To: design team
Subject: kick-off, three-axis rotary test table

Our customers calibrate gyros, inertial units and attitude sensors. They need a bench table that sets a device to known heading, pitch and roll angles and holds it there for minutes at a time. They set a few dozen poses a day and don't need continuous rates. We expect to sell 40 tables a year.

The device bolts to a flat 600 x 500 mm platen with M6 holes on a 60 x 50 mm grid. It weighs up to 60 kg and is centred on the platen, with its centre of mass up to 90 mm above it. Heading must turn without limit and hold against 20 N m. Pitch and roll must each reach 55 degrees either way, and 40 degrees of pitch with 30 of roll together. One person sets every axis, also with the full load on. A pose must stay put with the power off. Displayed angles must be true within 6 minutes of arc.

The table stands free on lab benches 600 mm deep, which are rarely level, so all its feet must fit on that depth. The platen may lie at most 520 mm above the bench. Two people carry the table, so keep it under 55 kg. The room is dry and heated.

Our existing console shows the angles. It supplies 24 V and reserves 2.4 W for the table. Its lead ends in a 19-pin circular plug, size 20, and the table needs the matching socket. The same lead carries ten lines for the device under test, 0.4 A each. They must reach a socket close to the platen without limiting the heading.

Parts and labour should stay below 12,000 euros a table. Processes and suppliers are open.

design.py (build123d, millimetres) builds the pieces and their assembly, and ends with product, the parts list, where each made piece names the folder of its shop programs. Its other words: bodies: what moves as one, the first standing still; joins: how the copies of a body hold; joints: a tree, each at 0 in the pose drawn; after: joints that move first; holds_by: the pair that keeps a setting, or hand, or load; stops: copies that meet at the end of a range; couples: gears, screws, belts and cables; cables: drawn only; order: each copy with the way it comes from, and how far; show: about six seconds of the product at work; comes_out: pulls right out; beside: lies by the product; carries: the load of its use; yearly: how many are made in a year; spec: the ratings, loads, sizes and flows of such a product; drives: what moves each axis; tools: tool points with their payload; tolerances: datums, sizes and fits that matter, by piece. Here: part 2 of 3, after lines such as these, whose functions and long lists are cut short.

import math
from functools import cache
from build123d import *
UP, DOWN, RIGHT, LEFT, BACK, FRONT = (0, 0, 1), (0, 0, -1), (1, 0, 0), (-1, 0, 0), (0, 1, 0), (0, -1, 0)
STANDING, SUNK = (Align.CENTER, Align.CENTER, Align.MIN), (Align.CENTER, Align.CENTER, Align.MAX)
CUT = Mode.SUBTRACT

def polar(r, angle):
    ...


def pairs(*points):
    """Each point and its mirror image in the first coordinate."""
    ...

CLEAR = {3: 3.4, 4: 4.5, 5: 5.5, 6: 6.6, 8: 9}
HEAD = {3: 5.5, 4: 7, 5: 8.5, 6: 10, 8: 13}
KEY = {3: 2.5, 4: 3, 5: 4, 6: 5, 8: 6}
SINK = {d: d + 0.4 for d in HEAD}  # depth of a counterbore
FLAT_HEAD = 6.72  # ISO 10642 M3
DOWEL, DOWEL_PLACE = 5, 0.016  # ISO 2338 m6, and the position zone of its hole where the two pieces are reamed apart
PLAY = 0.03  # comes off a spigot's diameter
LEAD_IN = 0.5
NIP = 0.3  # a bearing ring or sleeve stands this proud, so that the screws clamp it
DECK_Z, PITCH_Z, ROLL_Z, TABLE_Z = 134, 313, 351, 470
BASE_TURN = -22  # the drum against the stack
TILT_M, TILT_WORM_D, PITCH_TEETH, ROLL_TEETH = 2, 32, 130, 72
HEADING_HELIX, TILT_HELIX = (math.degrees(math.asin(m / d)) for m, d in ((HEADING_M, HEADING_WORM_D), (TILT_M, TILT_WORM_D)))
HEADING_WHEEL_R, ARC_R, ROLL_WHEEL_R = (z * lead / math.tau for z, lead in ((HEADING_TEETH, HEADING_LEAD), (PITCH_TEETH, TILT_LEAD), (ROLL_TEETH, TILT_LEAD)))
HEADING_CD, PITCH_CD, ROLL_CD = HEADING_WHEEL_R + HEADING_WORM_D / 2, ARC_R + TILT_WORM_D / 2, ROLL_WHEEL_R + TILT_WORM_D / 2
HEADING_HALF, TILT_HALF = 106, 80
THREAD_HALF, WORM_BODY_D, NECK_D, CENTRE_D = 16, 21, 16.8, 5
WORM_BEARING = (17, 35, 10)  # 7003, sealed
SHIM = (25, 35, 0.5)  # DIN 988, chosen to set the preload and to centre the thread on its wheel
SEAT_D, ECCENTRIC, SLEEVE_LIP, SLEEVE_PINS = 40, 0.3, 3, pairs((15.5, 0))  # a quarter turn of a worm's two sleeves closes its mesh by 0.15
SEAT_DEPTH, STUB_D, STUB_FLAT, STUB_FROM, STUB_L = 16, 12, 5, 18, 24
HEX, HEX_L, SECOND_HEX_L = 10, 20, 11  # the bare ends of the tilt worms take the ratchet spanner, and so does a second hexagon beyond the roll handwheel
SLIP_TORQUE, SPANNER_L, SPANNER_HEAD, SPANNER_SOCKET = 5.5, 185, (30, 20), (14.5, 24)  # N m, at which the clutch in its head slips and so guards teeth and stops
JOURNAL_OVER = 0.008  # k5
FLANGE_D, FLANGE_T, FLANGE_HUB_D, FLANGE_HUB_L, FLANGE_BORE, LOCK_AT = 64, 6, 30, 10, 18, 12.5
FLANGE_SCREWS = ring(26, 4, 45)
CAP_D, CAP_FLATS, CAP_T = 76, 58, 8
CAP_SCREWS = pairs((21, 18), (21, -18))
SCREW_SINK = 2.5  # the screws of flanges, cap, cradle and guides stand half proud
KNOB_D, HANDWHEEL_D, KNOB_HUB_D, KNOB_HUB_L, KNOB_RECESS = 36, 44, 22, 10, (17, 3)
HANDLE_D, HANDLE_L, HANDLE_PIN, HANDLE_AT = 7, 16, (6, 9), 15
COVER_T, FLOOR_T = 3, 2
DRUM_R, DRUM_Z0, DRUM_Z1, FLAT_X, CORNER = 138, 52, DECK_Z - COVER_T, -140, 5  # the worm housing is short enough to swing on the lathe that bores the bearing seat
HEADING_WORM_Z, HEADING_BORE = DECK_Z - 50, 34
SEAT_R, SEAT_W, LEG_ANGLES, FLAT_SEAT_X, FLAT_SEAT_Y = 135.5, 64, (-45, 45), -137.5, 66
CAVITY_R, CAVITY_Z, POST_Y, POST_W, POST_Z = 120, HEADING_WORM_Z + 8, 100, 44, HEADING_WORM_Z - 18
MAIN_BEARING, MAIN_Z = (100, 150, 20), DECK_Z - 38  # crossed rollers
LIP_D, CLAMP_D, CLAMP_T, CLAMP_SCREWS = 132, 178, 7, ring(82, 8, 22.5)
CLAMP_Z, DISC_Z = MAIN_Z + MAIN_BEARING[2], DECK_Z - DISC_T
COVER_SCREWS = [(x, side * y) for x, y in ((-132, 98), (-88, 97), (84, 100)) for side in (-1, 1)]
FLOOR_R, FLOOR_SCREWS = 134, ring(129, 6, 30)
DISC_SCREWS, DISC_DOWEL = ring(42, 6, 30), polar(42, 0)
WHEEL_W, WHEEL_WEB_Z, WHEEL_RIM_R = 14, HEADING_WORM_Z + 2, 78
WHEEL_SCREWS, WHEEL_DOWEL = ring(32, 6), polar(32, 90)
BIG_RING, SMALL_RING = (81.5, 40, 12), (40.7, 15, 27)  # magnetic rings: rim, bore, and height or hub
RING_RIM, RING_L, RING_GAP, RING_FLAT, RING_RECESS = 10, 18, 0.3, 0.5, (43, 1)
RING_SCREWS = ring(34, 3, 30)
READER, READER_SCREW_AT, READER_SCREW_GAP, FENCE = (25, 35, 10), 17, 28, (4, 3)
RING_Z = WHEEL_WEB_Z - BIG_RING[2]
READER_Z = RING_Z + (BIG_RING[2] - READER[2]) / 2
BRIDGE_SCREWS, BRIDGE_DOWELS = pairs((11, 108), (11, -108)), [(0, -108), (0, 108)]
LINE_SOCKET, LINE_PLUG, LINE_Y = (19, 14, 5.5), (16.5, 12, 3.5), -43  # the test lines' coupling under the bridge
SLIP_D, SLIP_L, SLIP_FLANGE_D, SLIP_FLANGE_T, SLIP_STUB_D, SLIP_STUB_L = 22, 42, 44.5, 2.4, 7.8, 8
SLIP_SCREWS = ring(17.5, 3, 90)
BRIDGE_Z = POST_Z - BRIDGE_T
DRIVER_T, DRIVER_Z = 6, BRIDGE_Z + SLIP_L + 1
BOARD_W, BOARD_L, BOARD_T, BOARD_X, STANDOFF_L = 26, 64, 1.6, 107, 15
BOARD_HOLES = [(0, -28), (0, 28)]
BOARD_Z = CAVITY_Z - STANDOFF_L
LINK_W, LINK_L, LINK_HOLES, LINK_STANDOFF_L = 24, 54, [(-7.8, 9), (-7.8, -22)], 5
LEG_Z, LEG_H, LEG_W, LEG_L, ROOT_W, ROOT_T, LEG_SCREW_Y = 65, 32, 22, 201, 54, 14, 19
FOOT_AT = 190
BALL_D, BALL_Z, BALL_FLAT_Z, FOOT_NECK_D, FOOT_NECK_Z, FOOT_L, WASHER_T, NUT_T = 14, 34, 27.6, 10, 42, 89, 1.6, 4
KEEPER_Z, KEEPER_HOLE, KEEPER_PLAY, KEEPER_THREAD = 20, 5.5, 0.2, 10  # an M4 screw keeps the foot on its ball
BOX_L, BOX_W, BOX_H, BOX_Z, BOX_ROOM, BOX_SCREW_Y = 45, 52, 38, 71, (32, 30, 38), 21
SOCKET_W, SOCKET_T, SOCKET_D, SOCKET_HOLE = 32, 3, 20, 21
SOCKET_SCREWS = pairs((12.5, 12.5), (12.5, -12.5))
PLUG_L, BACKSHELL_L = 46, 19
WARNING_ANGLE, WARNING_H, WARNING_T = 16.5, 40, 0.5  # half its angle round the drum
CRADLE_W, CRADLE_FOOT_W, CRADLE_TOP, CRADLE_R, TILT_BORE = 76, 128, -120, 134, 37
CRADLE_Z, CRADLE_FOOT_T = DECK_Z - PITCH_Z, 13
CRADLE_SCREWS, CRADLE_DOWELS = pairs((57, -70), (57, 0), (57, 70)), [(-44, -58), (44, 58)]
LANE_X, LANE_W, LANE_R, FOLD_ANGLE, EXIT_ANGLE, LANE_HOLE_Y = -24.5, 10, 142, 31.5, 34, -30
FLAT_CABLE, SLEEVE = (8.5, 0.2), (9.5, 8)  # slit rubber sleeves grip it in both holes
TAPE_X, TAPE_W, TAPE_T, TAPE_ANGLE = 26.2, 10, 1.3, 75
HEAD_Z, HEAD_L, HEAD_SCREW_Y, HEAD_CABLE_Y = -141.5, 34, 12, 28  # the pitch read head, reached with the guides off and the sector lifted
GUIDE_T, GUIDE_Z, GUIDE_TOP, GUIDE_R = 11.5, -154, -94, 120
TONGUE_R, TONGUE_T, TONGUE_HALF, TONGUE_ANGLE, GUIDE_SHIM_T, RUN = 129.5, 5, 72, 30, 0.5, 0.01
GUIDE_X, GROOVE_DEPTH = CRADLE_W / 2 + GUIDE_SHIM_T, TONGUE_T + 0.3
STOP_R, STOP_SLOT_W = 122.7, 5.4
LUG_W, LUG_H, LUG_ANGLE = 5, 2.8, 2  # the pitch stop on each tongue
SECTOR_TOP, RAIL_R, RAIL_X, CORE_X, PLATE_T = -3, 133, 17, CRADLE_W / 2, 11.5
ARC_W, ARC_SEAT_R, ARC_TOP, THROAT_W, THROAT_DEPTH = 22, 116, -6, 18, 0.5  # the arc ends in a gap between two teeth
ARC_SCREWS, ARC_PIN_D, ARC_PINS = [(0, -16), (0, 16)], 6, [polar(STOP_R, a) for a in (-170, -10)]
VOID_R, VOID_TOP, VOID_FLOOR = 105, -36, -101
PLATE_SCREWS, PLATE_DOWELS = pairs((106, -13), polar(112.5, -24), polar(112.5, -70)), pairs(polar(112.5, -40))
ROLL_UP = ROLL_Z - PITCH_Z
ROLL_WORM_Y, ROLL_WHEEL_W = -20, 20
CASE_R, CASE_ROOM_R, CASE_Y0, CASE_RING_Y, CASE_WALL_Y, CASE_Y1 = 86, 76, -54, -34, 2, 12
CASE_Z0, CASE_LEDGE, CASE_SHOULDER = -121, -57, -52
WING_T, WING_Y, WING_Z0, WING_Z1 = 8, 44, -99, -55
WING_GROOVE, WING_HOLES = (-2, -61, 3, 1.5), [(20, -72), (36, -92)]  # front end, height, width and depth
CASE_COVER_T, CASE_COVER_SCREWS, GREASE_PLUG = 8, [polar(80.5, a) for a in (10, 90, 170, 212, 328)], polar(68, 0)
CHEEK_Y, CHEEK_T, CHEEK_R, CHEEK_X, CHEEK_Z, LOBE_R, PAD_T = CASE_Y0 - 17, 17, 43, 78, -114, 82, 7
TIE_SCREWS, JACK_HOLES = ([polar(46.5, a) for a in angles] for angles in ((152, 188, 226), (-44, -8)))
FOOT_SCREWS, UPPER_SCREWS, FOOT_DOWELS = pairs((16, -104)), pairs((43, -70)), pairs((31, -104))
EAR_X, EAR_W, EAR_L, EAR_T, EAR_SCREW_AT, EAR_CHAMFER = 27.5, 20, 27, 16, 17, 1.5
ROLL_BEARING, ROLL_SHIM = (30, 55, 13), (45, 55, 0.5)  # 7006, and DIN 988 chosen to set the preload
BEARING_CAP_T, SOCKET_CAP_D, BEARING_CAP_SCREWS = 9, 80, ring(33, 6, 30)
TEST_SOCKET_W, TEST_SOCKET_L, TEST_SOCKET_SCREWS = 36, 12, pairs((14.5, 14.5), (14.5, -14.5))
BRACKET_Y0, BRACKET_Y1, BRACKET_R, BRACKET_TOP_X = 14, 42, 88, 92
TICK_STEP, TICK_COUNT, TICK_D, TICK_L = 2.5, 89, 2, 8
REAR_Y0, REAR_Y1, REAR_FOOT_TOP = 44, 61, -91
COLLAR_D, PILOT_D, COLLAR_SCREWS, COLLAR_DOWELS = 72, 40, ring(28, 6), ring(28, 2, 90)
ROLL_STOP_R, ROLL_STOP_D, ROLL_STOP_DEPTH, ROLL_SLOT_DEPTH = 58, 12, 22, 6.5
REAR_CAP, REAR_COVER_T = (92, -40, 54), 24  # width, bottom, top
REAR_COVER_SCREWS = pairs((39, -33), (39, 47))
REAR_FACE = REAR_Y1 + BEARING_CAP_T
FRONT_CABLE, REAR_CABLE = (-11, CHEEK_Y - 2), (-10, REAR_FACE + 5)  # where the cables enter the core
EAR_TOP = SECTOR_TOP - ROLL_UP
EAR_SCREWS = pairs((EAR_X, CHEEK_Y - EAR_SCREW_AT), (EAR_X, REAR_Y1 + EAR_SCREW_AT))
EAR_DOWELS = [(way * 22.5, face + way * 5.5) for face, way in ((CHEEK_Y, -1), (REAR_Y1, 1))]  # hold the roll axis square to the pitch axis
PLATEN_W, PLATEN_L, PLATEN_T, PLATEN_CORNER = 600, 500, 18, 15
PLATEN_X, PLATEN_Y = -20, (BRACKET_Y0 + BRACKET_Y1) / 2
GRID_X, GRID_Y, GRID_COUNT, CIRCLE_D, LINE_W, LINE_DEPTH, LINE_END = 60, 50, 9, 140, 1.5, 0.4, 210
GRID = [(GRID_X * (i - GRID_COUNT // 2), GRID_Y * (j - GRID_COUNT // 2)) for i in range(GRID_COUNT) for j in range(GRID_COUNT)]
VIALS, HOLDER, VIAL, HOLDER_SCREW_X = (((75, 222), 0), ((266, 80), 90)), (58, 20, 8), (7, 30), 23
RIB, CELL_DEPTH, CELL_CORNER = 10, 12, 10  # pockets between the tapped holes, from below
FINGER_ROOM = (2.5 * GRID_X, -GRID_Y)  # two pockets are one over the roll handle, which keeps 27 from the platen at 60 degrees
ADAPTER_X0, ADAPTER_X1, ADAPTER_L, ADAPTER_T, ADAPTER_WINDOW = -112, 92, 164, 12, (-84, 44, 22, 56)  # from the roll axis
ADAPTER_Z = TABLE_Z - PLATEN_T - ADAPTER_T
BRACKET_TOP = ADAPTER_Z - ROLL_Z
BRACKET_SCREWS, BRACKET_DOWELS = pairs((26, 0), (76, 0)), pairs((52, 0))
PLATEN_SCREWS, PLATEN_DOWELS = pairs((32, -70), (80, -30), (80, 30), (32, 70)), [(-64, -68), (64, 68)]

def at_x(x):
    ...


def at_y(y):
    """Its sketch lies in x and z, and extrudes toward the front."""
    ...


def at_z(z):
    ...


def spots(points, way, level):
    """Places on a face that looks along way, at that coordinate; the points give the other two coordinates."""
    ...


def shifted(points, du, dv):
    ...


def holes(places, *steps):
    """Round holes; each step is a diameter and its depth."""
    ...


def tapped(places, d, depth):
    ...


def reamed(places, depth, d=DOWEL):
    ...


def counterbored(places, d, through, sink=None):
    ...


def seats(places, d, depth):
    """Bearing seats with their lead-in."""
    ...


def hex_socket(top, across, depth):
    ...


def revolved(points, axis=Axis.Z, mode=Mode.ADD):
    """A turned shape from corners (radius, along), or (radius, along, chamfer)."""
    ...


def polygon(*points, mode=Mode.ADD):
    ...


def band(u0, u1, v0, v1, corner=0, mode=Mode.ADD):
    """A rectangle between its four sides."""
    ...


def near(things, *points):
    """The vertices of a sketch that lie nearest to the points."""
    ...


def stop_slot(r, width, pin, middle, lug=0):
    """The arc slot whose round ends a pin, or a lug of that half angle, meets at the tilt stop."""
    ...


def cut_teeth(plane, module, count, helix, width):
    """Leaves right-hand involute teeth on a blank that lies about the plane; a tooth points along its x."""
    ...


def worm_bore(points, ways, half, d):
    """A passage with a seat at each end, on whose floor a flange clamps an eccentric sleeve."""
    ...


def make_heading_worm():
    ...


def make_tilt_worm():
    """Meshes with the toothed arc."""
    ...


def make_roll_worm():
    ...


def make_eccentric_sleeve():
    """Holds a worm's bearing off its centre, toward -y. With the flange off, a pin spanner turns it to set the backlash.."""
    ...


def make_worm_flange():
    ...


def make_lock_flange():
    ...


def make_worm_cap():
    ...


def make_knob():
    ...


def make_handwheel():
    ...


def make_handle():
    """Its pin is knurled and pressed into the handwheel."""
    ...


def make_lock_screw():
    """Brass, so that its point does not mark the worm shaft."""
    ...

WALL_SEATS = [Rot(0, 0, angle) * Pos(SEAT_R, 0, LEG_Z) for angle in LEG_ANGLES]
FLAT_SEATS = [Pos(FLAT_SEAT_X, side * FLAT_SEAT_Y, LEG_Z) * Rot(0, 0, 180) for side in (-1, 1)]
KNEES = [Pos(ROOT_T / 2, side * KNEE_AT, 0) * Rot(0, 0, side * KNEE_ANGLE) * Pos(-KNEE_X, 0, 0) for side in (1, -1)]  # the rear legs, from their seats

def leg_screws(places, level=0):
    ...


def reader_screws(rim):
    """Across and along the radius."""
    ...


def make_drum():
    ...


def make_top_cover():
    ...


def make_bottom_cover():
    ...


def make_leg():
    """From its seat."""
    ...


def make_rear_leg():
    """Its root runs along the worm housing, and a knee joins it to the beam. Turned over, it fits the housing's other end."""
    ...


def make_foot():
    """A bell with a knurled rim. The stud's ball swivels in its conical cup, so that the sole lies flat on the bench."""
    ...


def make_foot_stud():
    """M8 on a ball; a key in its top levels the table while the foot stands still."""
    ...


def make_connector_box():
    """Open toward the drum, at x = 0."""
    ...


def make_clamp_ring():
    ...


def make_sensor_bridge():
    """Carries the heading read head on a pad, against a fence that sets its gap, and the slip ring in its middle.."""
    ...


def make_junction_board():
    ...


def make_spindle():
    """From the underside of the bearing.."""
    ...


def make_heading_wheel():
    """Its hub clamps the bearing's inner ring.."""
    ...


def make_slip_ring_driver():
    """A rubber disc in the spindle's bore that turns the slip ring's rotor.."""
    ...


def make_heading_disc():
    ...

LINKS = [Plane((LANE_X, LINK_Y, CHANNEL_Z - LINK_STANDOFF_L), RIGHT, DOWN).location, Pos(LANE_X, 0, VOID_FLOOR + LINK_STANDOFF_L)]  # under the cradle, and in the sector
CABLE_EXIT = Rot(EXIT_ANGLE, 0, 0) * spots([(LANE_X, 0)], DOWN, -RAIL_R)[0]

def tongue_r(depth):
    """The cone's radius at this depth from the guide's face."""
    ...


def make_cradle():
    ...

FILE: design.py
def make_sector_core():
    front, rear = CHEEK_Y - 0.3, REAR_Y1 + 0.3
    with BuildPart() as core:
        side = [(RAIL_R, RAIL_X), (RAIL_R, CORE_X), (0, CORE_X)]
        revolved([(r, -x) for r, x in side[::-1]] + [(ARC_SEAT_R, -RAIL_X), (ARC_SEAT_R, RAIL_X)] + side, Axis.X)
        revolved([(r, TAPE_X + s * (TAPE_W / 2 + 0.1)) for r, s in ((RAIL_R - TAPE_T, -1), (RAIL_R + 1, -1), (RAIL_R + 1, 1), (RAIL_R - TAPE_T, 1))], Axis.X, CUT)
        # the upper half goes, and the room for the roll stage
        with BuildSketch(at_x(0)) as room:
            Circle(VOID_R)
            band(-VOID_R, VOID_R, VOID_FLOOR, VOID_TOP, mode=Mode.INTERSECT)
            fillet(room.vertices().group_by(Axis.Y)[-1], 8)
            band(front, rear, VOID_TOP, SECTOR_TOP)
            polygon((4 - RAIL_R, SECTOR_TOP), (RAIL_R - 4, SECTOR_TOP), (RAIL_R + 1, SECTOR_TOP - 5), (RAIL_R + 1, RAIL_R + 1), (-RAIL_R - 1, RAIL_R + 1), (-RAIL_R - 1, SECTOR_TOP - 5))
        extrude(amount=CRADLE_W, both=True, mode=CUT)
        with BuildSketch(at_z(SECTOR_TOP)):  # pockets for the cheeks' ears
            for s in (-1, 1):
                band(s * (EAR_X - EAR_W / 2 - 0.3), s * CRADLE_W, front - EAR_L, rear + EAR_L, 3.2)
        extrude(amount=-EAR_T, mode=CUT)
        holes(spots(EAR_SCREWS, UP, SECTOR_TOP - EAR_T), (8, SECTOR_TOP - EAR_T - VOID_TOP + 8))  # M8
        reamed(spots(EAR_DOWELS, UP, SECTOR_TOP - EAR_T), 8)
        holes(spots([REAR_CABLE], UP, SECTOR_TOP), (9, SECTOR_TOP - VOID_TOP))
        with BuildSketch(at_z(SECTOR_TOP)):
            with Locations((FRONT_CABLE[0], front)):
                Circle(5.5)
        extrude(amount=VOID_TOP - SECTOR_TOP, mode=CUT)
        holes([CABLE_EXIT], (SLEEVE[0], RAIL_R - VOID_R + 1))
        tapped([LINKS[1] * s for s in spots(LINK_HOLES, UP, -LINK_STANDOFF_L)], 3, 7)
        holes(spots(ARC_SCREWS, UP, VOID_FLOOR), (CLEAR[5], ARC_SEAT_R + VOID_FLOOR))
        for way in (LEFT, RIGHT):
            face, mouth, floor = (way[0] * x for x in (CORE_X, GUIDE_X, GUIDE_X - GROOVE_DEPTH))
            revolved([(GUIDE_R - 1, mouth), (TONGUE_R + RUN, mouth), (tongue_r(GROOVE_DEPTH) + RUN, floor), (GUIDE_R - 1, floor)], Axis.X, CUT)
            with BuildSketch(at_x(floor)):
                stop_slot(STOP_R, STOP_SLOT_W, LUG_W, 270, LUG_ANGLE)
            extrude(amount=-way[0] * LUG_H, mode=CUT)
            tapped(spots(PLATE_SCREWS, way, face), 5, 11)
            reamed(spots(PLATE_DOWELS, way, face), 8)
        holes(spots(ARC_PINS, RIGHT, CORE_X), (ARC_PIN_D, 2 * CORE_X))
    return core.part


def side_plate(side):
    """x = 0 lies on the core; its rim runs on the guide."""
    way, steps = (side, 0, 0), ((CHEEK_Y - 0.3, CASE_Y0, CHEEK_Z), (CASE_Y0 - 4, CASE_Y1 + 4, CASE_Z0), (CASE_Y1, BRACKET_Y1 + 2, -BRACKET_R + 5))
    with BuildPart() as plate:
        with BuildSketch(at_x(0)):
            Circle(GUIDE_R)
            band(-GUIDE_R, GUIDE_R, SECTOR_TOP, GUIDE_R, mode=CUT)
            for y0, y1, z in steps:
                band(y0, y1 + 5 * (y1 == CASE_Y0), z + ROLL_UP - 2.2, GUIDE_R, 3.2, mode=CUT)
        extrude(amount=side * PLATE_T)
        counterbored(spots(PLATE_SCREWS, way, side * PLATE_T), 5, PLATE_T)
        holes(spots(PLATE_DOWELS, way, side * PLATE_T), (DOWEL, PLATE_T))
    return plate.part


def make_left_side_plate():
    return side_plate(-1)


def make_right_side_plate():
    return side_plate(1)


def toothed_arc_blank():
    """A ring with a hollow rim."""
    rim = ARC_R + TILT_M + THROAT_DEPTH
    with BuildPart() as blank:
        revolved([(ARC_SEAT_R, -ARC_W / 2, LEAD_IN), (rim, -ARC_W / 2), (rim, ARC_W / 2), (ARC_SEAT_R, ARC_W / 2, LEAD_IN)], Axis.X)
        with BuildSketch():
            with BuildLine():
                throat = ThreePointArc((-THROAT_W / 2, rim), (0, rim - THROAT_DEPTH), (THROAT_W / 2, rim))
                Polyline(throat @ 1, (0, rim + THROAT_DEPTH), throat @ 0)
            make_face()
        revolve(axis=Axis.X, mode=CUT)
    return blank.part


def make_toothed_arc():
    """Hobbed as a whole ring, so the teeth run on to both ends"""
    with BuildPart() as arc:
        add(toothed_arc_blank())
        with BuildSketch(at_x(0)):
            band(-2 * ARC_R, 2 * ARC_R, ARC_TOP, 2 * ARC_R)
        extrude(amount=ARC_W, both=True, mode=CUT)
        cut_teeth(Plane((0, 0, 0), DOWN, RIGHT), TILT_M, PITCH_TEETH, TILT_HELIX, ARC_W)
        tapped(spots(ARC_SCREWS, UP, 2 - ARC_SEAT_R), 5, 8.3)
        holes(spots(ARC_PINS, RIGHT, ARC_W / 2), (ARC_PIN_D, ARC_W))
    return arc.part


# ---------------------------------------------------------------- roll
def make_roll_case():
    worm_at, centre = [(ROLL_WORM_Y - ECCENTRIC, -ROLL_CD)], [(0, 0)]
    with BuildPart() as case:
        with BuildSketch(at_y(CASE_Y1)) as outline:
            Circle(CASE_R)
            band(-TILT_HALF, TILT_HALF, CASE_Z0, CASE_SHOULDER)
            fillet(near(outline.vertices(), *pairs((math.sqrt(CASE_R**2 - CASE_SHOULDER**2), CASE_SHOULDER))), 5.5)
        extrude(amount=CASE_Y1 - CASE_Y0)
        with BuildSketch(at_y(CASE_RING_Y)):  # the cover lies on the ring, over a ledge
            band(-CASE_R - 1, CASE_R + 1, CASE_LEDGE, CASE_R + 1)
        extrude(amount=CASE_RING_Y - CASE_Y0, mode=CUT)
        holes(spots(centre, FRONT, CASE_Y0), (2 * CASE_ROOM_R, CASE_WALL_Y - CASE_Y0), (COLLAR_D + 1, CASE_Y1 - CASE_Y0))
        with BuildSketch(at_y(CASE_Y1)):
            stop_slot(ROLL_STOP_R, ROLL_STOP_D + 1, ROLL_STOP_D, 90)
        extrude(amount=ROLL_SLOT_DEPTH, mode=CUT)
        with BuildSketch(at_x(-TILT_HALF)):
            band(CASE_Y1, WING_Y, WING_Z0, WING_Z1)
        extrude(amount=WING_T)
        start, level, width, depth = WING_GROOVE
        with BuildSketch(at_x(-TILT_HALF)):
            band(start, WING_Y + width, level - width / 2, level + width / 2, width / 2 - 0.01)
        extrude(amount=depth, mode=CUT)
        holes(spots(WING_HOLES, LEFT, -TILT_HALF), (3, WING_T))
        worm_bore(worm_at, (LEFT, RIGHT), TILT_HALF, TILT_BORE)
        for way in (LEFT, RIGHT):
            tapped(spots(shifted(FLANGE_SCREWS, *worm_at[0]), way, way[0] * TILT_HALF), 5, 9.5)
        tapped(spots(CASE_COVER_SCREWS, FRONT, CASE_RING_Y), 4, 7.5)
        tapped(spots(FOOT_SCREWS + UPPER_SCREWS, FRONT, CASE_Y0), 6, 11)
        tapped(spots(FOOT_SCREWS, BACK, CASE_Y1), 6, 11)
        reamed(spots(FOOT_DOWELS, FRONT, CASE_Y0) + spots(FOOT_DOWELS, BACK, CASE_Y1), 8)
    return case.part


def make_case_cover():
    """Below the case's ledge it runs on as a plug that shuts the gear room."""
    face, bore, spigot, ledge = CASE_RING_Y - CASE_COVER_T, 18.5, CASE_ROOM_R - 0.15, CASE_LEDGE + 0.5
    with BuildPart() as cover:
        revolved([(bore, CASE_RING_Y + 2, 0.3), (spigot, CASE_RING_Y + 2, LEAD_IN), (spigot, CASE_RING_Y), (CASE_R, CASE_RING_Y, LEAD_IN), (CASE_R, face, 0.8), (75, face), (75, face - 1, LEAD_IN),
                  (61, face - 1), (61, face - 7, 1), (53, face - 7), (53, CASE_Y0, LEAD_IN), (bore, CASE_Y0, 0.3)], Axis.Y)
        with BuildSketch(at_y(CASE_RING_Y)):  # the spigot clears the worm
            band(-CASE_R, CASE_R, -CASE_R - 1, ledge)
        extrude(amount=CASE_RING_Y, mode=CUT)
        with BuildSketch(at_y(CASE_RING_Y)) as rim:
            band(-CASE_R, CASE_R, -CASE_R - 1, ledge)
            Circle(spigot, mode=CUT)
            fillet(near(rim.vertices(), *pairs((math.sqrt(spigot**2 - ledge**2), ledge))), 3.2)
        extrude(amount=CASE_COVER_T, mode=CUT)
        counterbored(spots(CASE_COVER_SCREWS, FRONT, face), 4, CASE_COVER_T)
        holes(spots([GREASE_PLUG], FRONT, face - 1), (8, CASE_COVER_T + 3))  # M8
        tapped(spots(TIE_SCREWS, FRONT, CASE_Y0), 4, 8.5)
    return cover.part


def ears(face, way):
    """Two ears on a cheek's outer face, which are screwed down into the sector's core; one takes a dowel."""
    with BuildSketch(at_z(EAR_TOP)) as plan:
        for side in (-1, 1):
            band(side * (EAR_X - EAR_W / 2), side * (EAR_X + EAR_W / 2), face, face + way * EAR_L)
        chamfer(plan.vertices().group_by(Axis.Y)[-(way > 0)], EAR_CHAMFER)
    extrude(plan.sketch, amount=-EAR_T)
    counterbored(spots(pairs((EAR_X, face + way * EAR_SCREW_AT)), UP, EAR_TOP), 8, EAR_T)
    holes(spots([EAR_DOWELS[way > 0]], UP, EAR_TOP), (DOWEL, EAR_T))


def make_front_cheek():
    flank, lobe_top, lobe_foot = (CHEEK_X, -50), polar(LOBE_R, 163), polar(LOBE_R, 212)
    plate_x = CORE_X + PLATE_T + 0.3
    with BuildPart() as cheek:
        with BuildSketch(at_y(CASE_Y0)):
            with BuildLine():
                crown = ThreePointArc(polar(CHEEK_R, 26), (0, CHEEK_R), polar(CHEEK_R, 104))
                Line(crown @ 1, lobe_top)
                ThreePointArc(lobe_top, (-LOBE_R, 0), lobe_foot)
                Polyline(lobe_foot, (-CHEEK_X, -70), (-CHEEK_X, CHEEK_Z), (CHEEK_X, CHEEK_Z), flank, crown @ 0)
            make_face()
            fillet(near(vertices(), lobe_foot), 8.5)
            band(-6, 6, CHEEK_Z - 10, CHEEK_Z + 10, 5.5, mode=CUT)  # cable notch
        extrude(amount=CHEEK_T)
        with BuildSketch(at_y(CHEEK_Y)):  # two pads straddle the sector
            polygon((-plate_x, lobe_foot[1]), lobe_foot, (-CHEEK_X, -70), (-CHEEK_X, CHEEK_Z), (-plate_x, CHEEK_Z))
            polygon((plate_x, flank[1]), flank, (CHEEK_X, CHEEK_Z), (plate_x, CHEEK_Z))
        extrude(amount=PAD_T)
        ears(CHEEK_Y, -1)
        seats(spots([(0, 0)], FRONT, CHEEK_Y), ROLL_BEARING[1], ROLL_BEARING[2] + 2.2)
        holes(spots([(0, 0)], FRONT, CHEEK_Y), (ROLL_BEARING[1] - 6, CHEEK_T))
        tapped(spots(BEARING_CAP_SCREWS, FRONT, CHEEK_Y), 5, 9.5)
        counterbored(spots(FOOT_SCREWS + UPPER_SCREWS, FRONT, CHEEK_Y), 6, CHEEK_T)
        counterbored(spots(TIE_SCREWS, FRONT, CHEEK_Y), 4, CHEEK_T)
        reamed(spots(FOOT_DOWELS, BACK, CASE_Y0), 8.5)
        holes(spots(JACK_HOLES, FRONT, CHEEK_Y), (3, CHEEK_T))  # M3, to jack it off its dowels
    return cheek.part


def make_rear_cheek():
    half = EAR_X + EAR_W / 2
    with BuildPart() as cheek:
        with BuildSketch(at_y(REAR_Y1)):
            with BuildLine():
                crown = ThreePointArc((half, 0), (0, half + 2), (-half, 0))
                Polyline(crown @ 1, (-half, CHEEK_Z), (half, CHEEK_Z), crown @ 0)
            make_face()
        extrude(amount=REAR_Y1 - REAR_Y0)
        with BuildSketch(at_y(REAR_Y0)):  # its foot reaches under the bracket to the case
            band(-half, half, CHEEK_Z, REAR_FOOT_TOP)
        extrude(amount=REAR_Y0 - CASE_Y1)
        ears(REAR_Y1, 1)
        seats(spots([(0, 0)], BACK, REAR_Y1), ROLL_BEARING[1], ROLL_BEARING[2] + 2.2)
        holes(spots([(0, 0)], BACK, REAR_Y1), (ROLL_BEARING[1] - 6, REAR_Y1 - REAR_Y0))
        tapped(spots(BEARING_CAP_SCREWS, BACK, REAR_Y1), 5, 9.5)
        counterbored(spots(FOOT_SCREWS, BACK, REAR_Y1), 6, REAR_Y1 - CASE_Y1, REAR_Y1 - CASE_Y1 - 41)
        reamed(spots(FOOT_DOWELS, FRONT, CASE_Y1), 8.5)
    return cheek.part


def make_socket_cap():
    face, spigot = CHEEK_Y - BEARING_CAP_T, (ROLL_BEARING[1] - PLAY) / 2
    with BuildPart() as cap:
        revolved([(SOCKET_HOLE / 2, face, 0.3), (SOCKET_CAP_D / 2, face, 0.8), (SOCKET_CAP_D / 2, CHEEK_Y, 0.3), (spigot, CHEEK_Y), (spigot, CHEEK_Y + 2, LEAD_IN),
                  (24, CHEEK_Y + 2), (24, CHEEK_Y - 4), (SOCKET_HOLE / 2, CHEEK_Y - 4)], Axis.Y)
        with BuildSketch(at_y(CHEEK_Y + 2)):  # cable groove
            band(FRONT_CABLE[0] - 2.6, FRONT_CABLE[0] + 2.6, -SOCKET_CAP_D / 2, -10)
        extrude(amount=6, mode=CUT)
        counterbored(spots(BEARING_CAP_SCREWS, FRONT, face), 5, BEARING_CAP_T)
        holes(spots(TEST_SOCKET_SCREWS, FRONT, face), (3, BEARING_CAP_T))  # M3
    return cap.part


def rear_outline():
    band(-REAR_CAP[0] / 2, REAR_CAP[0] / 2, *REAR_CAP[1:], 7)


def make_rear_cap():
    """Presses the shim on the rear bearing and carries the roll read head.."""
    spigot, nose = (ROLL_BEARING[1] - PLAY) / 2, 2 - ROLL_SHIM[2]
    with BuildPart() as cap:
        with BuildSketch(at_y(REAR_FACE)):
            rear_outline()
        extrude(amount=BEARING_CAP_T)
        with BuildSketch(at_y(REAR_Y1)):
            Circle(spigot)
        extrude(amount=nose)
        holes(spots([(0, 0)], FRONT, REAR_Y1 - nose), (48, nose), (21, BEARING_CAP_T + nose))
        holes(spots([(0, 0)], BACK, REAR_FACE), RING_RECESS)  # the encoder ring turns clear of it
        counterbored(spots(BEARING_CAP_SCREWS, BACK, REAR_FACE), 5, BEARING_CAP_T)
        holes(spots(reader_screws(SMALL_RING) + REAR_COVER_SCREWS, BACK, REAR_FACE), (3, BEARING_CAP_T))  # M3
    return cap.part


def make_encoder_cover():
    width, bottom, top = REAR_CAP
    with BuildPart() as cover:
        with BuildSketch(at_y(REAR_FACE)):
            rear_outline()
        extrude(amount=-REAR_COVER_T)
        with BuildSketch(at_y(REAR_FACE)):
            band(12 - width / 2, width / 2 - 12, bottom + 3, top - 3, 5.5)
            band(3 - width / 2, width / 2 - 3, bottom + 13, top - 13, 5.5)
        extrude(amount=3 - REAR_COVER_T, mode=CUT)
        with BuildSketch(at_y(REAR_FACE)):  # cable notch
            band(REAR_CABLE[0] - 3.5, REAR_CABLE[0] + 3.5, bottom, bottom + 4)
        extrude(amount=-8, mode=CUT)
        counterbored(spots(REAR_COVER_SCREWS, BACK, REAR_FACE + REAR_COVER_T), 3, REAR_COVER_T, REAR_COVER_T - 18)
    return cover.part


def make_roll_shaft():
    journal, pilot, stub, step = (ROLL_BEARING[0] + JOURNAL_OVER) / 2, (PILOT_D - PLAY) / 2, (SMALL_RING[1] - 0.02) / 2, 18
    front, rear, collar = CHEEK_Y + 2, REAR_Y1 - 2, ROLL_WORM_Y + ROLL_WHEEL_W / 2
    with BuildPart() as shaft:
        revolved([(0, front), (journal, front, 1), (journal, front + ROLL_BEARING[2]), (step, front + ROLL_BEARING[2], 0.3), (step, ROLL_WORM_Y - 1), (pilot, ROLL_WORM_Y - 1, LEAD_IN), (pilot, collar),
                  (COLLAR_D / 2, collar, LEAD_IN), (COLLAR_D / 2, BRACKET_Y0, LEAD_IN), (pilot, BRACKET_Y0), (pilot, BRACKET_Y1 - 2, LEAD_IN), (step, BRACKET_Y1 - 2), (step, rear - ROLL_BEARING[2], 0.3),
                  (journal, rear - ROLL_BEARING[2]), (journal, rear, 1), (10, rear), (10, REAR_FACE, 0.3), (stub, REAR_FACE), (stub, REAR_FACE + RING_L, LEAD_IN), (0, REAR_FACE + RING_L)], Axis.Y)
        holes(spots(COLLAR_SCREWS, FRONT, collar), (6, BRACKET_Y0 - collar))  # M6, shared by wheel and bracket
        holes(spots(COLLAR_DOWELS, FRONT, collar), (DOWEL, BRACKET_Y0 - collar))
        with BuildSketch(at_y(REAR_FACE + RING_L)):  # flats for the encoder ring's two set screws
            flat = SMALL_RING[1] / 2 - RING_FLAT
            Circle(SMALL_RING[1])
            band(-flat, SMALL_RING[1], -SMALL_RING[1], flat, mode=CUT)
        extrude(amount=RING_L - RING_RIM, mode=CUT)
    return shaft.part


def roll_wheel_blank():
    half, tip = ROLL_WHEEL_W / 2, ROLL_WHEEL_R + TILT_M
    with BuildPart() as blank:
        revolved([(PILOT_D / 2, 0, 0.3), (60, 0), (60, -half, LEAD_IN), (tip, -half), (tip, half), (PILOT_D / 2, half, LEAD_IN)], Axis.Y)
    return blank.part


def make_roll_wheel():
    with BuildPart() as wheel:
        add(roll_wheel_blank())
        cut_teeth(Plane((0, 0, 0), DOWN, BACK), TILT_M, ROLL_TEETH, TILT_HELIX, ROLL_WHEEL_W)
        holes(spots(COLLAR_SCREWS, FRONT, 0), (CLEAR[6], ROLL_WHEEL_W / 2))
        holes(spots(COLLAR_DOWELS, FRONT, 0), (DOWEL, ROLL_WHEEL_W / 2))
    return wheel.part


TICKS = [polar(BRACKET_R, 270 + TICK_STEP * (k - TICK_COUNT // 2)) for k in range(TICK_COUNT)]


def make_bracket():
    """A disc with a graduated rim that flares up to the adapter."""
    thick, waist = BRACKET_Y1 - BRACKET_Y0, polar(BRACKET_R, 28)
    with BuildPart() as bracket:
        with BuildSketch(at_y(BRACKET_Y1)) as outline:
            with BuildLine():
                rim = ThreePointArc(waist, (0, -BRACKET_R), (-waist[0], waist[1]))
                Polyline(rim @ 1, (-BRACKET_TOP_X, BRACKET_TOP - 6), (-BRACKET_TOP_X, BRACKET_TOP), (BRACKET_TOP_X, BRACKET_TOP), (BRACKET_TOP_X, BRACKET_TOP - 6), rim @ 0)
            make_face()
            fillet(near(outline.vertices(), *pairs(waist)), 10)
        extrude(amount=thick)
        with BuildSketch(at_y(BRACKET_Y1)):  # lightening pocket
            Circle(BRACKET_R - 10)
            band(-BRACKET_R, BRACKET_R, 22, BRACKET_R, mode=CUT)
            Circle(COLLAR_D / 2 + 4, mode=CUT)
            fillet(vertices(), 6)
        extrude(amount=thick - 8, mode=CUT)
        holes(spots(TICKS, BACK, BRACKET_Y1), (TICK_D, TICK_L))
        seats(spots([(0, 0)], FRONT, BRACKET_Y0), PILOT_D, thick)
        counterbored(spots(COLLAR_SCREWS, BACK, BRACKET_Y1), 6, thick, thick - 20)
        reamed(spots(COLLAR_DOWELS, FRONT, BRACKET_Y0), 8.5)
        reamed(spots([(0, ROLL_STOP_R)], FRONT, BRACKET_Y0), ROLL_STOP_DEPTH, ROLL_STOP_D)
        tapped(spots(shifted(BRACKET_SCREWS, 0, PLATEN_Y), UP, BRACKET_TOP), 8, 18.5)
        reamed(spots(shifted(BRACKET_DOWELS, 0, PLATEN_Y), UP, BRACKET_TOP), 8)
    return bracket.part


# ---------------------------------------------------------------- platen
def make_adapter():
    with BuildPart() as adapter:
        with BuildSketch():
            band(ADAPTER_X0, ADAPTER_X1, -ADAPTER_L / 2, ADAPTER_L / 2, 10)
            for side in (-1, 1):
                band(*ADAPTER_WINDOW[:2], *(side * y for y in ADAPTER_WINDOW[2:]), 10, mode=CUT)
        extrude(amount=ADAPTER_T)
        counterbored(spots(BRACKET_SCREWS, UP, ADAPTER_T), 8, ADAPTER_T)
        holes(spots(shifted(PLATEN_SCREWS, PLATEN_X, 0), UP, ADAPTER_T), (6, ADAPTER_T))  # M6
        holes(spots(BRACKET_DOWELS + shifted(PLATEN_DOWELS, PLATEN_X, 0), UP, ADAPTER_T), (DOWEL, ADAPTER_T))
    return adapter.part


HOLDER_PLACES = [Location((*at, -HOLDER[2]), (0, 0, angle)) for at, angle in VIALS]
HOLDER_SCREWS = pairs((HOLDER_SCREW_X, 0))
SOLID = [(((ADAPTER_X0 + ADAPTER_X1) / 2 - PLATEN_X, 0), (ADAPTER_X1 - ADAPTER_X0, ADAPTER_L))] + [(at, HOLDER[1::-1] if angle else HOLDER[:2]) for at, angle in VIALS]  # no pockets under these
CELLS = [(GRID_X * (i - GRID_COUNT / 2), GRID_Y * (j - GRID_COUNT / 2)) for i in range(GRID_COUNT + 1) for j in range(GRID_COUNT + 1)]

CELLS = [(x, y) for x, y in CELLS if all(2 * abs(x - at[0]) > size[0] + GRID_X or 2 * abs(y - at[1]) > size[1] + GRID_Y for at, size in SOLID)]


def make_platen():
    """The top is z = 0."""
    with BuildPart() as platen:
        with BuildSketch():
            RectangleRounded(PLATEN_W, PLATEN_L, PLATEN_CORNER)
        extrude(amount=-PLATEN_T)
        chamfer(platen.edges().filter_by(Plane.XY), 1)
        with BuildSketch():  # reference circle and axis lines
            Circle(CIRCLE_D / 2 + LINE_W / 2)
            Circle(CIRCLE_D / 2 - LINE_W / 2, mode=CUT)
            with PolarLocations((CIRCLE_D / 2 + LINE_END) / 2, 4):
                SlotCenterToCenter(LINE_END - CIRCLE_D / 2, LINE_W)
        extrude(amount=-LINE_DEPTH, mode=CUT)
        with BuildSketch(at_z(-PLATEN_T)):
            with Locations(*CELLS):
                RectangleRounded(GRID_X - RIB, GRID_Y - RIB, CELL_CORNER)
            with Locations(FINGER_ROOM):
                RectangleRounded(GRID_X - RIB, 2 * GRID_Y - RIB, CELL_CORNER)
        extrude(amount=CELL_DEPTH, mode=CUT)
        tapped(spots(GRID, UP, 0), 6, 11)
        with BuildSketch(*HOLDER_PLACES):
            RectangleRounded(HOLDER[0] + 0.2, HOLDER[1] + 0.2, 3.2)
        extrude(amount=HOLDER[2], mode=CUT)
        tapped([place * s for place in HOLDER_PLACES for s in spots(HOLDER_SCREWS, UP, 0)], 3, 6)
        counterbored(spots(PLATEN_SCREWS, UP, 0), 6, PLATEN_T)
        reamed(spots(PLATEN_DOWELS, DOWN, -PLATEN_T), 8)
    return platen.part


@cache
def make_vial_holder():
    with BuildPart() as holder:
        with BuildSketch():
            RectangleRounded(*HOLDER[:2], 3.2)
        extrude(amount=HOLDER[2])
        with BuildSketch(at_z(HOLDER[2])):
            RectangleRounded(VIAL[1] + 6, VIAL[0] + 0.1, 3.1)
        extrude(amount=-VIAL[0], mode=CUT)
        counterbored(spots(HOLDER_SCREWS, UP, HOLDER[2]), 3, HOLDER[2])
    return holder.part


# ---------------------------------------------------------------- bought parts
def shank(d, length):
    return [(0, -length), (d / 2, -length, min(0.12 * d, 0.6))]


@cache
def make_cap_screw(d, length):  # ISO 4762
    with BuildPart() as screw:
        revolved(shank(d, length) + [(d / 2, 0), (HEAD[d] / 2, 0), (HEAD[d] / 2, d, d / 10), (0, d)])
        hex_socket(d, KEY[d], 0.55 * d)
    return screw.part


@cache
def make_button_screw(d, length):  # ISO 7380
    with BuildPart() as screw:
        revolved(shank(d, length) + [(d / 2, 0), (0.95 * d, 0), (0.95 * d, 0.1 * d), (0.75 * d, 0.38 * d), (0.4 * d, 0.55 * d), (0, 0.55 * d)])
        hex_socket(0.55 * d, d / 2 + 0.5, 0.33 * d)
    return screw.part


@cache
def make_flat_screw(length):  # ISO 10642 M3
    with BuildPart() as screw:
        revolved(shank(3, length) + [(1.5, 1.5 - FLAT_HEAD / 2), (FLAT_HEAD / 2, 0), (0, 0)])
        hex_socket(0, 2, 1.3)
    return screw.part


@cache
def make_set_screw(d, length):  # ISO 4026
    with BuildPart() as screw:
        revolved(shank(d, length) + [(d / 2, 0), (0, 0)])
        hex_socket(0, d / 2, 0.39 * length)
    return screw.part


@cache
def make_dowel(d, length):  # ISO 2338
    with BuildPart() as pin:
        revolved([(0, 0), (d / 2, 0, d / 10), (d / 2, length, d / 10), (0, length)])
    return pin.part


@cache
def make_ring(bore, outside, thick):
    with BuildPart() as washer:
        revolved([(bore / 2, 0), (outside / 2, 0), (outside / 2, thick), (bore / 2, thick)])
    return washer.part


@cache
def make_nut():  # ISO 4035 M8
    with BuildPart() as nut:
        with BuildSketch():
            RegularPolygon(6.5, 6, major_radius=False)
        extrude(amount=NUT_T)
        revolved([(4, 0), (7.6, 0, 0.9), (7.6, NUT_T, 0.9), (4, NUT_T)], mode=Mode.INTERSECT)
    return nut.part


def standoff_thread(length):
    return min(7, length - 1)


@cache
def make_standoff(length):  # M3, male and female
    with BuildPart() as standoff:
        with BuildSketch():
            RegularPolygon(2.75, 6, major_radius=False)
        extrude(amount=length)
        Cylinder(1.5, 6, align=SUNK)
        holes(spots([(0, 0)], UP, length), (3, standoff_thread(length)))
    return standoff.part


@cache
def make_bearing_ring(size, outer):
    bore, outside, wide = size
    pitch, ridge = (bore + outside) / 4, (outside - bore) / 10
    r, rim = (pitch + 0.25, outside / 2) if outer else (pitch - 0.25 - (wide < 20) * ridge / 2, bore / 2)
    with BuildPart() as race:
        crest = r + ridge if outer else pitch + ridge + 0.2
        revolved([(rim, 0, wide / 20), (r, 0), (r, wide / 2 - (crest - r)), (crest, wide / 2), (r, wide / 2 + (crest - r)), (r, wide), (rim, wide, wide / 20)])
    return race.part


def make_v_ring():  # VA-16, fitted 4.5 long
    with BuildPart() as seal:
        revolved([(NECK_D / 2 - 0.2, 1.4), (9.3, 1.4), (11, -0.2), (11.4, 0), (10.3, 1.8), (11.4, 1.8), (10.9, 4.5), (NECK_D / 2 - 0.2, 4.5)])
    return seal.part


@cache
def make_cable_sleeve():
    """A rubber plug under z = 0, slit from one side for the flat cable."""
    with BuildPart() as sleeve:
        Cylinder(SLEEVE[0] / 2 + 0.15, SLEEVE[1], align=SUNK)
        with BuildSketch():
            band(-FLAT_CABLE[0] / 2, SLEEVE[0], -FLAT_CABLE[1] / 2, FLAT_CABLE[1] / 2)
        extrude(amount=-SLEEVE[1], mode=CUT)
    return sleeve.part


def make_line_socket():
    """Open toward -y, down to its middle; it grips the plug."""
    with BuildPart() as socket:
        Box(*LINE_SOCKET)
        with Locations((0, -LINE_PLUG[1] / 2, 0)):
            Box(LINE_PLUG[0] - 0.04, LINE_PLUG[1], LINE_PLUG[2] - 0.04, mode=CUT)
    return socket.part


def make_line_plug():
    with BuildPart() as plug:
        Box(*LINE_PLUG)
    return plug.part


def make_spanner():
    """The head with ratchet and slip clutch at the origin, its socket upward; it lies flat."""
    (head, thick), (socket, length) = SPANNER_HEAD, SPANNER_SOCKET
    with BuildPart() as spanner:
        revolved([(0, 0), (head / 2, 0, 1), (head / 2, thick, 1), (socket / 2, thick), (socket / 2, thick + length, LEAD_IN), (0, thick + length)])
        with BuildSketch(at_x(0)):
            with Locations((0, thick / 2)):
                Circle(thick / 2 - 2)
        extrude(amount=SPANNER_L - head / 2)
        hex_socket(thick + length, HEX + 0.1, length / 2)
    return spanner.part


def make_heading_encoder_ring():
    rim, bore, high = BIG_RING
    with BuildPart() as encoder:
        revolved([(bore / 2, 0), (rim / 2, 0), (rim / 2, high), (bore / 2, high, LEAD_IN)])
        counterbored(spots(RING_SCREWS, DOWN, 0), 3, high)
    return encoder.part


SET_SCREWS = [Rot(0, 0, turn) * s for turn in (0, 90) for s in spots([(0, (RING_RIM + RING_L) / 2)], RIGHT, SMALL_RING[1] / 2)]  # at the bore of the roll encoder's ring


def make_roll_encoder_ring():
    rim, bore, hub = SMALL_RING
    with BuildPart() as encoder:
        revolved([(bore / 2, 0), (rim / 2, 0), (rim / 2, RING_RIM), (hub / 2, RING_RIM), (hub / 2, RING_L, LEAD_IN), (bore / 2, RING_L)])
        holes([s * Pos(0, 0, (hub - bore) / 2) for s in SET_SCREWS], (4, hub / 2))
    return encoder.part


def make_reader(size):
    """Stands at +y of its ring."""
    face = size[0] / 2 + RING_GAP
    with BuildPart() as reader:
        with BuildSketch():
            band(-READER[1] / 2, READER[1] / 2, face, face + READER[0], 1.5)
        extrude(amount=READER[2])
        holes(spots(reader_screws(size), UP, READER[2]), (CLEAR[3], READER[2]), (5.8, SINK[3]))
    return reader.part


def make_scale_tape():
    with BuildPart() as tape:
        with BuildSketch(at_x(TAPE_X)):
            Circle(RAIL_R)
            Circle(RAIL_R - TAPE_T + 0.02, mode=CUT)
            polygon((0, 0), polar(4 * RAIL_R, -90 - TAPE_ANGLE), (0, -4 * RAIL_R), polar(4 * RAIL_R, TAPE_ANGLE - 90), mode=Mode.INTERSECT)
        extrude(amount=TAPE_W / 2, both=True)
    return tape.part


ARC_HEAD_H = -RAIL_R - 0.3 - HEAD_Z


def make_arc_reader():
    with BuildPart() as head:
        with BuildSketch():
            RectangleRounded(TAPE_W, HEAD_L, 1)
        extrude(amount=ARC_HEAD_H)
        holes(spots([(0, -HEAD_SCREW_Y), (0, HEAD_SCREW_Y)], UP, ARC_HEAD_H), (CLEAR[3], ARC_HEAD_H), (5.8, SINK[3]))
    return head.part


def make_slip_ring_stator():
    with BuildPart() as stator:
        revolved([(0, -SLIP_FLANGE_T), (SLIP_FLANGE_D / 2, -SLIP_FLANGE_T), (SLIP_FLANGE_D / 2, 0), (SLIP_D / 2, 0), (SLIP_D / 2, SLIP_L, LEAD_IN), (SLIP_STUB_D / 2 + 0.05, SLIP_L), (SLIP_STUB_D / 2 + 0.05, 2), (0, 2)])
        holes(spots(SLIP_SCREWS, UP, 0), (5.5, SLIP_FLANGE_T))
    return stator.part


def make_slip_ring_rotor():
    with BuildPart() as rotor:
        revolved([(0, 2.1), (SLIP_STUB_D / 2, 2.1), (SLIP_STUB_D / 2, SLIP_L + SLIP_STUB_L, LEAD_IN), (0, SLIP_L + SLIP_STUB_L)])
    return rotor.part


def make_socket(width, screws, barrel, front, back):
    """Circular socket with a square flange on z = 0."""
    with BuildPart() as socket:
        with BuildSketch():
            RectangleRounded(width, width, 3)
        extrude(amount=SOCKET_T)
        top = SOCKET_T + front
        revolved([(0, -back), (SOCKET_HOLE / 2 - 0.2, -back, LEAD_IN), (SOCKET_HOLE / 2 - 0.2, 0), (barrel / 2, 0), (barrel / 2, top, LEAD_IN), (barrel / 2 - 2, top), (barrel / 2 - 2, SOCKET_T), (0, SOCKET_T)])
        holes(spots(screws, UP, SOCKET_T), (CLEAR[3], SOCKET_T))
    return socket.part


def make_test_socket():
    """Hollow behind its insert, where the solder cups lie."""
    with BuildPart() as socket:
        add(make_socket(TEST_SOCKET_W, TEST_SOCKET_SCREWS, 24, TEST_SOCKET_L, 4))
        holes(spots([(0, 0)], UP, SOCKET_T), (17, SOCKET_T + 4))
    return socket.part


def make_socket_insert():
    top = SOCKET_T + TEST_SOCKET_L
    with BuildPart() as insert:
        revolved([(0, SOCKET_T), (10, SOCKET_T), (10, top, LEAD_IN), (0, top)])
    return insert.part


def make_warning_plate():
    """Bent round the drum's front."""
    with BuildPart() as plate:
        with BuildSketch():
            Circle(DRUM_R + WARNING_T)
            Circle(DRUM_R + 0.02, mode=CUT)
            polygon((0, 0), polar(2 * DRUM_R, -90 - WARNING_ANGLE), polar(2 * DRUM_R, WARNING_ANGLE - 90), mode=Mode.INTERSECT)
        extrude(amount=WARNING_H)
    return plate.part


def make_plug():
    """z = 0 lies on the socket's flange."""
    with BuildPart() as plug:
        revolved([(0, 12), (SOCKET_D / 2, 12), (SOCKET_D / 2, 1), (13, 1, 0.8), (13, 7), (11.5, 7), (11.5, 9), (13.5, 9, 0.8), (13.5, 21, 0.8), (11, 21), (11, 25), (13.5, 25, 1.5), (13.5, PLUG_L, 1.5), (0, PLUG_L)])
    return plug.part


def make_backshell():
    with BuildPart() as shell:
        revolved([(0, 0), (11, 0), (11, 7, 1), (9, 7), (9, BACKSHELL_L, 2.5), (0, BACKSHELL_L)])
    return shell.part


@cache
def make_vial():
    with BuildPart() as vial:
        revolved([(0, -VIAL[1] / 2), (VIAL[0] / 2, -VIAL[1] / 2, LEAD_IN), (VIAL[0] / 2, VIAL[1] / 2, LEAD_IN), (0, VIAL[1] / 2)], Axis.X)
    return vial.part


# ---------------------------------------------------------------- assembly
BASE, PITCHED, ROLLED = Rot(0, 0, BASE_TURN), Pos(0, 0, PITCH_Z), Pos(0, 0, ROLL_Z)
PLATEN = Pos(PLATEN_X, PLATEN_Y, TABLE_Z)
ADAPTER = Pos(0, PLATEN_Y, ADAPTER_Z)
BOX = BASE * Pos(SEAT_R, 0, BOX_Z)
SOCKET = BOX * Plane((BOX_L, 0, 0), BACK, RIGHT).location
TEST_SOCKET = ROLLED * Plane((0, CHEEK_Y - BEARING_CAP_T, 0), RIGHT, FRONT).location
BOARD = BASE * Plane((BOARD_X, 0, BOARD_Z), RIGHT, DOWN).location
BIG_READER = BASE * Pos(0, 0, READER_Z)
LINE = BASE * Pos(0, LINE_Y, BRIDGE_Z - LINE_SOCKET[2] / 2)
SMALL_ENCODER = ROLLED * Plane((0, REAR_FACE, 0), LEFT, BACK).location
LEG_SEATS = [BASE * seat for seat in WALL_SEATS + FLAT_SEATS]
LEGS = LEG_SEATS[:2] + [seat * knee for seat, knee in zip(LEG_SEATS[2:], KNEES)]
FEET = [leg * Pos(FOOT_AT, 0, -LEG_Z) for leg in LEGS]
GUIDES = [PITCHED * Rot(0, 0, turn) * Pos(GUIDE_X, 0, 0) for turn in (180, 0)]
GUIDE_SHIMS, STRIPS = ([g * Plane((x, 0, 0), BACK, RIGHT).location for g in GUIDES] for x in (-GUIDE_SHIM_T, GUIDE_T))
SLEEVES = [Pos(LANE_X, LANE_HOLE_Y, 2 - LANE_R), Rot(EXIT_ANGLE, 0, 0) * Pos(LANE_X, 0, SLEEVE[1] + 0.2 - RAIL_R)]
ROLL_BEARINGS = [ROLLED * s for s in spots([(0, 0)], BACK, CHEEK_Y + 2) + spots([(0, 0)], FRONT, REAR_Y1 - 2)]

# Each worm's frame: z along it, x toward its wheel
HEADING_WORM = BASE * Plane((-HEADING_CD, 0, HEADING_WORM_Z), RIGHT, BACK).location
PITCH_WORM = PITCHED * Plane((0, 0, -PITCH_CD), UP, BACK).location
ROLL_WORM = ROLLED * Plane((0, ROLL_WORM_Y, -ROLL_CD), UP, RIGHT).location
# The housings' end faces on the worms' axes, z outward: heading front and rear, pitch front and rear, roll left and right
ENDS = [frame * Rot(180 * (side < 0), 0, 0) * Pos(0, 0, half) for frame, half in ((HEADING_WORM, HEADING_HALF), (PITCH_WORM, TILT_HALF), (ROLL_WORM, TILT_HALF)) for side in (-1, 1)]
# The seats lie beside these axes, so that the sleeves stand in the middle of their travel
SEATS = [end * Rot(0, 0, 180 * (k % 2 == 0)) * Pos(0, ECCENTRIC, 0) for k, end in enumerate(ENDS)]
FLANGES = [SEATS[k] * Pos(0, 0, NIP) * Rot(0, 0, turn) for k, turn in ((0, 90), (1, -90), (3, 90), (4, 180), (5, -90))]
WORM_CAP = SEATS[2] * Pos(0, 0, NIP) * Rot(0, 0, 90)
PLAIN_FLANGES, LOCK_FLANGES = [FLANGES[k] for k in (0, 3)], [FLANGES[k] for k in (1, 2, 4)]
LOCKS = [flange * spots([(0, LOCK_AT)], RIGHT, NECK_D / 2 + side * ECCENTRIC)[0] for flange, side in zip(LOCK_FLANGES, (1, -1, 1))]
KNOBS = [ENDS[k] * Pos(0, 0, STUB_FROM) for k in (0, 3, 5)]


def screws(frame, points, way, level, d, length):
    return [frame * s * make_cap_screw(d, length) for s in spots(points, way, level)]


def dowels(frame, points, way, level, length=16, d=DOWEL):
    """Dowels that stand on the floor of their holes, at that level."""
    return [frame * s * make_dowel(d, length) for s in spots(points, way, level)]


if __name__ == "__main__":
    HERE = Location()
    assembly = Compound(children=[
        BASE * make_drum(),  # Drum-1
        BASE * Pos(0, 0, DRUM_Z1) * make_top_cover(),  # Top cover-1
        *[BASE * s * make_flat_screw(8) for s in spots(COVER_SCREWS, UP, DECK_Z)],  # Top cover screw
        BASE * Pos(0, 0, DRUM_Z0 - FLOOR_T) * make_bottom_cover(),  # Bottom cover-1
        *[BASE * s * make_button_screw(4, 8) for s in spots(FLOOR_SCREWS, DOWN, DRUM_Z0 - FLOOR_T)],  # Bottom cover screw
        BASE * Pos(0, 0, (DRUM_Z0 + DRUM_Z1 - WARNING_H) / 2) * make_warning_plate(),  # Warning plate-1
        *[place * make_leg() for place in LEGS[:2]],  # Leg
        *[place * make_rear_leg() for place in (LEGS[2] * Rot(180, 0, 0), LEGS[3])],  # Rear leg
        *[s * make_cap_screw(8, 30) for s in leg_screws(LEG_SEATS, ROOT_T)],  # Leg screw
        *[place * make_foot() for place in FEET],  # Foot
        *[place * make_foot_stud() for place in FEET],  # Foot stud
        *[screw for place in FEET for screw in screws(place, [(0, 0)], DOWN, KEEPER_Z - KEEPER_PLAY, 4, 16)],  # Foot screw
        *[place * Pos(FOOT_AT, 0, LEG_H / 2) * make_ring(8.4, 16, WASHER_T) for place in LEGS],  # Foot washer
        *[place * Pos(FOOT_AT, 0, LEG_H / 2 + WASHER_T) * make_nut() for place in LEGS],  # Foot nut
        BOX * make_connector_box(),  # Connector box-1
        *screws(BASE, pairs((BOX_SCREW_Y, BOX_Z)), RIGHT, SEAT_R + BOX_L - SINK[4], 4, 50),  # Box screw
        SOCKET * make_socket(SOCKET_W, SOCKET_SCREWS, SOCKET_D, 12, 10),  # Base socket-1
        *[SOCKET * s * make_button_screw(3, 8) for s in spots(SOCKET_SCREWS, UP, SOCKET_T)],  # Base socket screw
        SOCKET * Pos(0, 0, SOCKET_T) * make_plug(),  # Plug-1
        SOCKET * Pos(0, 0, SOCKET_T + PLUG_L) * make_backshell(),  # Plug backshell-1
        Pos(0, 0, MAIN_Z) * make_bearing_ring(MAIN_BEARING, True),  # Heading bearing outer-1
        Pos(0, 0, MAIN_Z) * make_bearing_ring(MAIN_BEARING, False),  # Heading bearing inner-1
        BASE * Pos(0, 0, CLAMP_Z) * make_clamp_ring(),  # Clamp ring-1
        *screws(BASE, CLAMP_SCREWS, UP, CLAMP_Z + CLAMP_T - SINK[4], 4, 10),  # Clamp ring screw
        BASE * Pos(0, 0, BRIDGE_Z) * make_sensor_bridge(),  # Sensor bridge-1
        *screws(BASE, BRIDGE_SCREWS, DOWN, BRIDGE_Z, 4, 12),  # Bridge screw
        *dowels(BASE, BRIDGE_DOWELS, DOWN, POST_Z + 8, 20),  # Bridge dowel
        LINE * make_line_socket(),  # Line socket-1
        LINE * Pos(0, -LINE_PLUG[1] / 2, 0) * make_line_plug(),  # Line plug-1
        BIG_READER * make_reader(BIG_RING),  # Heading read head-1
        *screws(BIG_READER, reader_screws(BIG_RING), UP, READER[2] - SINK[3], 3, 12),  # Heading head screw
        BASE * Pos(0, 0, BRIDGE_Z) * make_slip_ring_stator(),  # Slip ring stator-1
        BASE * Pos(0, 0, BRIDGE_Z) * make_slip_ring_rotor(),  # Slip ring rotor-1
        *[BASE * s * make_button_screw(4, 8) for s in spots(SLIP_SCREWS, DOWN, BRIDGE_Z - SLIP_FLANGE_T)],  # Slip ring screw
        *[BOARD * s * make_standoff(STANDOFF_L) for s in spots(BOARD_HOLES, UP, -STANDOFF_L)],  # Standoff
        BOARD * make_junction_board(),  # Junction board-1
        *screws(BOARD, BOARD_HOLES, UP, BOARD_T, 3, 6),  # Board screw

        HEADING_WORM * make_heading_worm(),  # Heading worm-1
        PITCH_WORM * make_tilt_worm(),  # Tilt worm-1
        ROLL_WORM * make_roll_worm(),  # Roll worm-1
        *[end * Pos(0, 0, -SEAT_DEPTH) * make_bearing_ring(WORM_BEARING, True) for end in ENDS],  # Worm bearing outer
        *[end * Pos(0, 0, -SEAT_DEPTH) * make_bearing_ring(WORM_BEARING, False) for end in ENDS],  # Worm bearing inner
        *[end * Pos(0, 0, WORM_BEARING[2] - SEAT_DEPTH) * make_ring(*SHIM) for end in ENDS],  # Shim
        *[seat * make_eccentric_sleeve() for seat in SEATS],  # Eccentric sleeve
        *[place * make_worm_flange() for place in PLAIN_FLANGES],  # Worm flange
        *[place * make_lock_flange() for place in LOCK_FLANGES],  # Lock flange
        *[screw for place in FLANGES for screw in screws(place, FLANGE_SCREWS, UP, FLANGE_T - SCREW_SINK, 5, 12)],  # Flange screw
        WORM_CAP * make_worm_cap(),  # Worm cap-1
        *screws(WORM_CAP, CAP_SCREWS, UP, CAP_T - SCREW_SINK, 5, 14),  # Worm cap screw
        ENDS[2] * Pos(0, 0, NIP + CAP_T) * make_v_ring(),  # V-ring-1
        *[place * make_lock_screw() for place in LOCKS],  # Lock screw
        KNOBS[0] * make_knob(),  # Knob-1
        *[place * make_handwheel() for place in KNOBS[1:]],  # Handwheel
        *[place * Pos(HANDLE_AT, 0, STUB_L + 1) * make_handle() for place in KNOBS[1:]],  # Handle
        *[place * spots([(0, KNOB_HUB_L / 2)], RIGHT, STUB_FLAT + 6)[0] * make_set_screw(5, 6) for place in KNOBS],  # Knob screw
        Pos(-30, 60, 0) * Rot(0, 0, 78) * make_spanner(),  # Ratchet spanner-1

        Pos(0, 0, MAIN_Z) * make_spindle(),  # Spindle-1
        Pos(0, 0, DRIVER_Z) * make_slip_ring_driver(),  # Slip ring driver-1
        Pos(0, 0, HEADING_WORM_Z) * make_heading_wheel(),  # Heading wheel-1
        *screws(HERE, WHEEL_SCREWS, DOWN, WHEEL_WEB_Z + SINK[5], 5, 12),  # Heading wheel screw
        *dowels(HERE, [WHEEL_DOWEL], DOWN, MAIN_Z + 8),  # Heading wheel dowel-1
        Pos(0, 0, RING_Z) * make_heading_encoder_ring(),  # Heading encoder ring-1
        *screws(HERE, RING_SCREWS, DOWN, RING_Z + SINK[3], 3, 16),  # Heading ring screw
        Pos(0, 0, DISC_Z) * make_heading_disc(),  # Heading disc-1
        *screws(HERE, DISC_SCREWS, UP, DECK_Z - SINK[6], 6, 12),  # Disc screw
        *dowels(HERE, [DISC_DOWEL], UP, DISC_Z - 8),  # Disc dowel-1
        PITCHED * make_cradle(),  # Cradle-1
        *screws(HERE, CRADLE_SCREWS, UP, DECK_Z + CRADLE_FOOT_T - SCREW_SINK, 6, 20),  # Cradle screw
        *dowels(HERE, CRADLE_DOWELS, DOWN, DECK_Z + 8),  # Cradle dowel
        PITCHED * Pos(TAPE_X, 0, HEAD_Z) * make_arc_reader(),  # Pitch read head-1
        *screws(PITCHED, [(TAPE_X, -HEAD_SCREW_Y), (TAPE_X, HEAD_SCREW_Y)], UP, HEAD_Z + ARC_HEAD_H - SINK[3], 3, 10),  # Pitch head screw
        *[PITCHED * link * s * make_standoff(LINK_STANDOFF_L) for link in LINKS for s in spots(LINK_HOLES, UP, -LINK_STANDOFF_L)],  # Link standoff
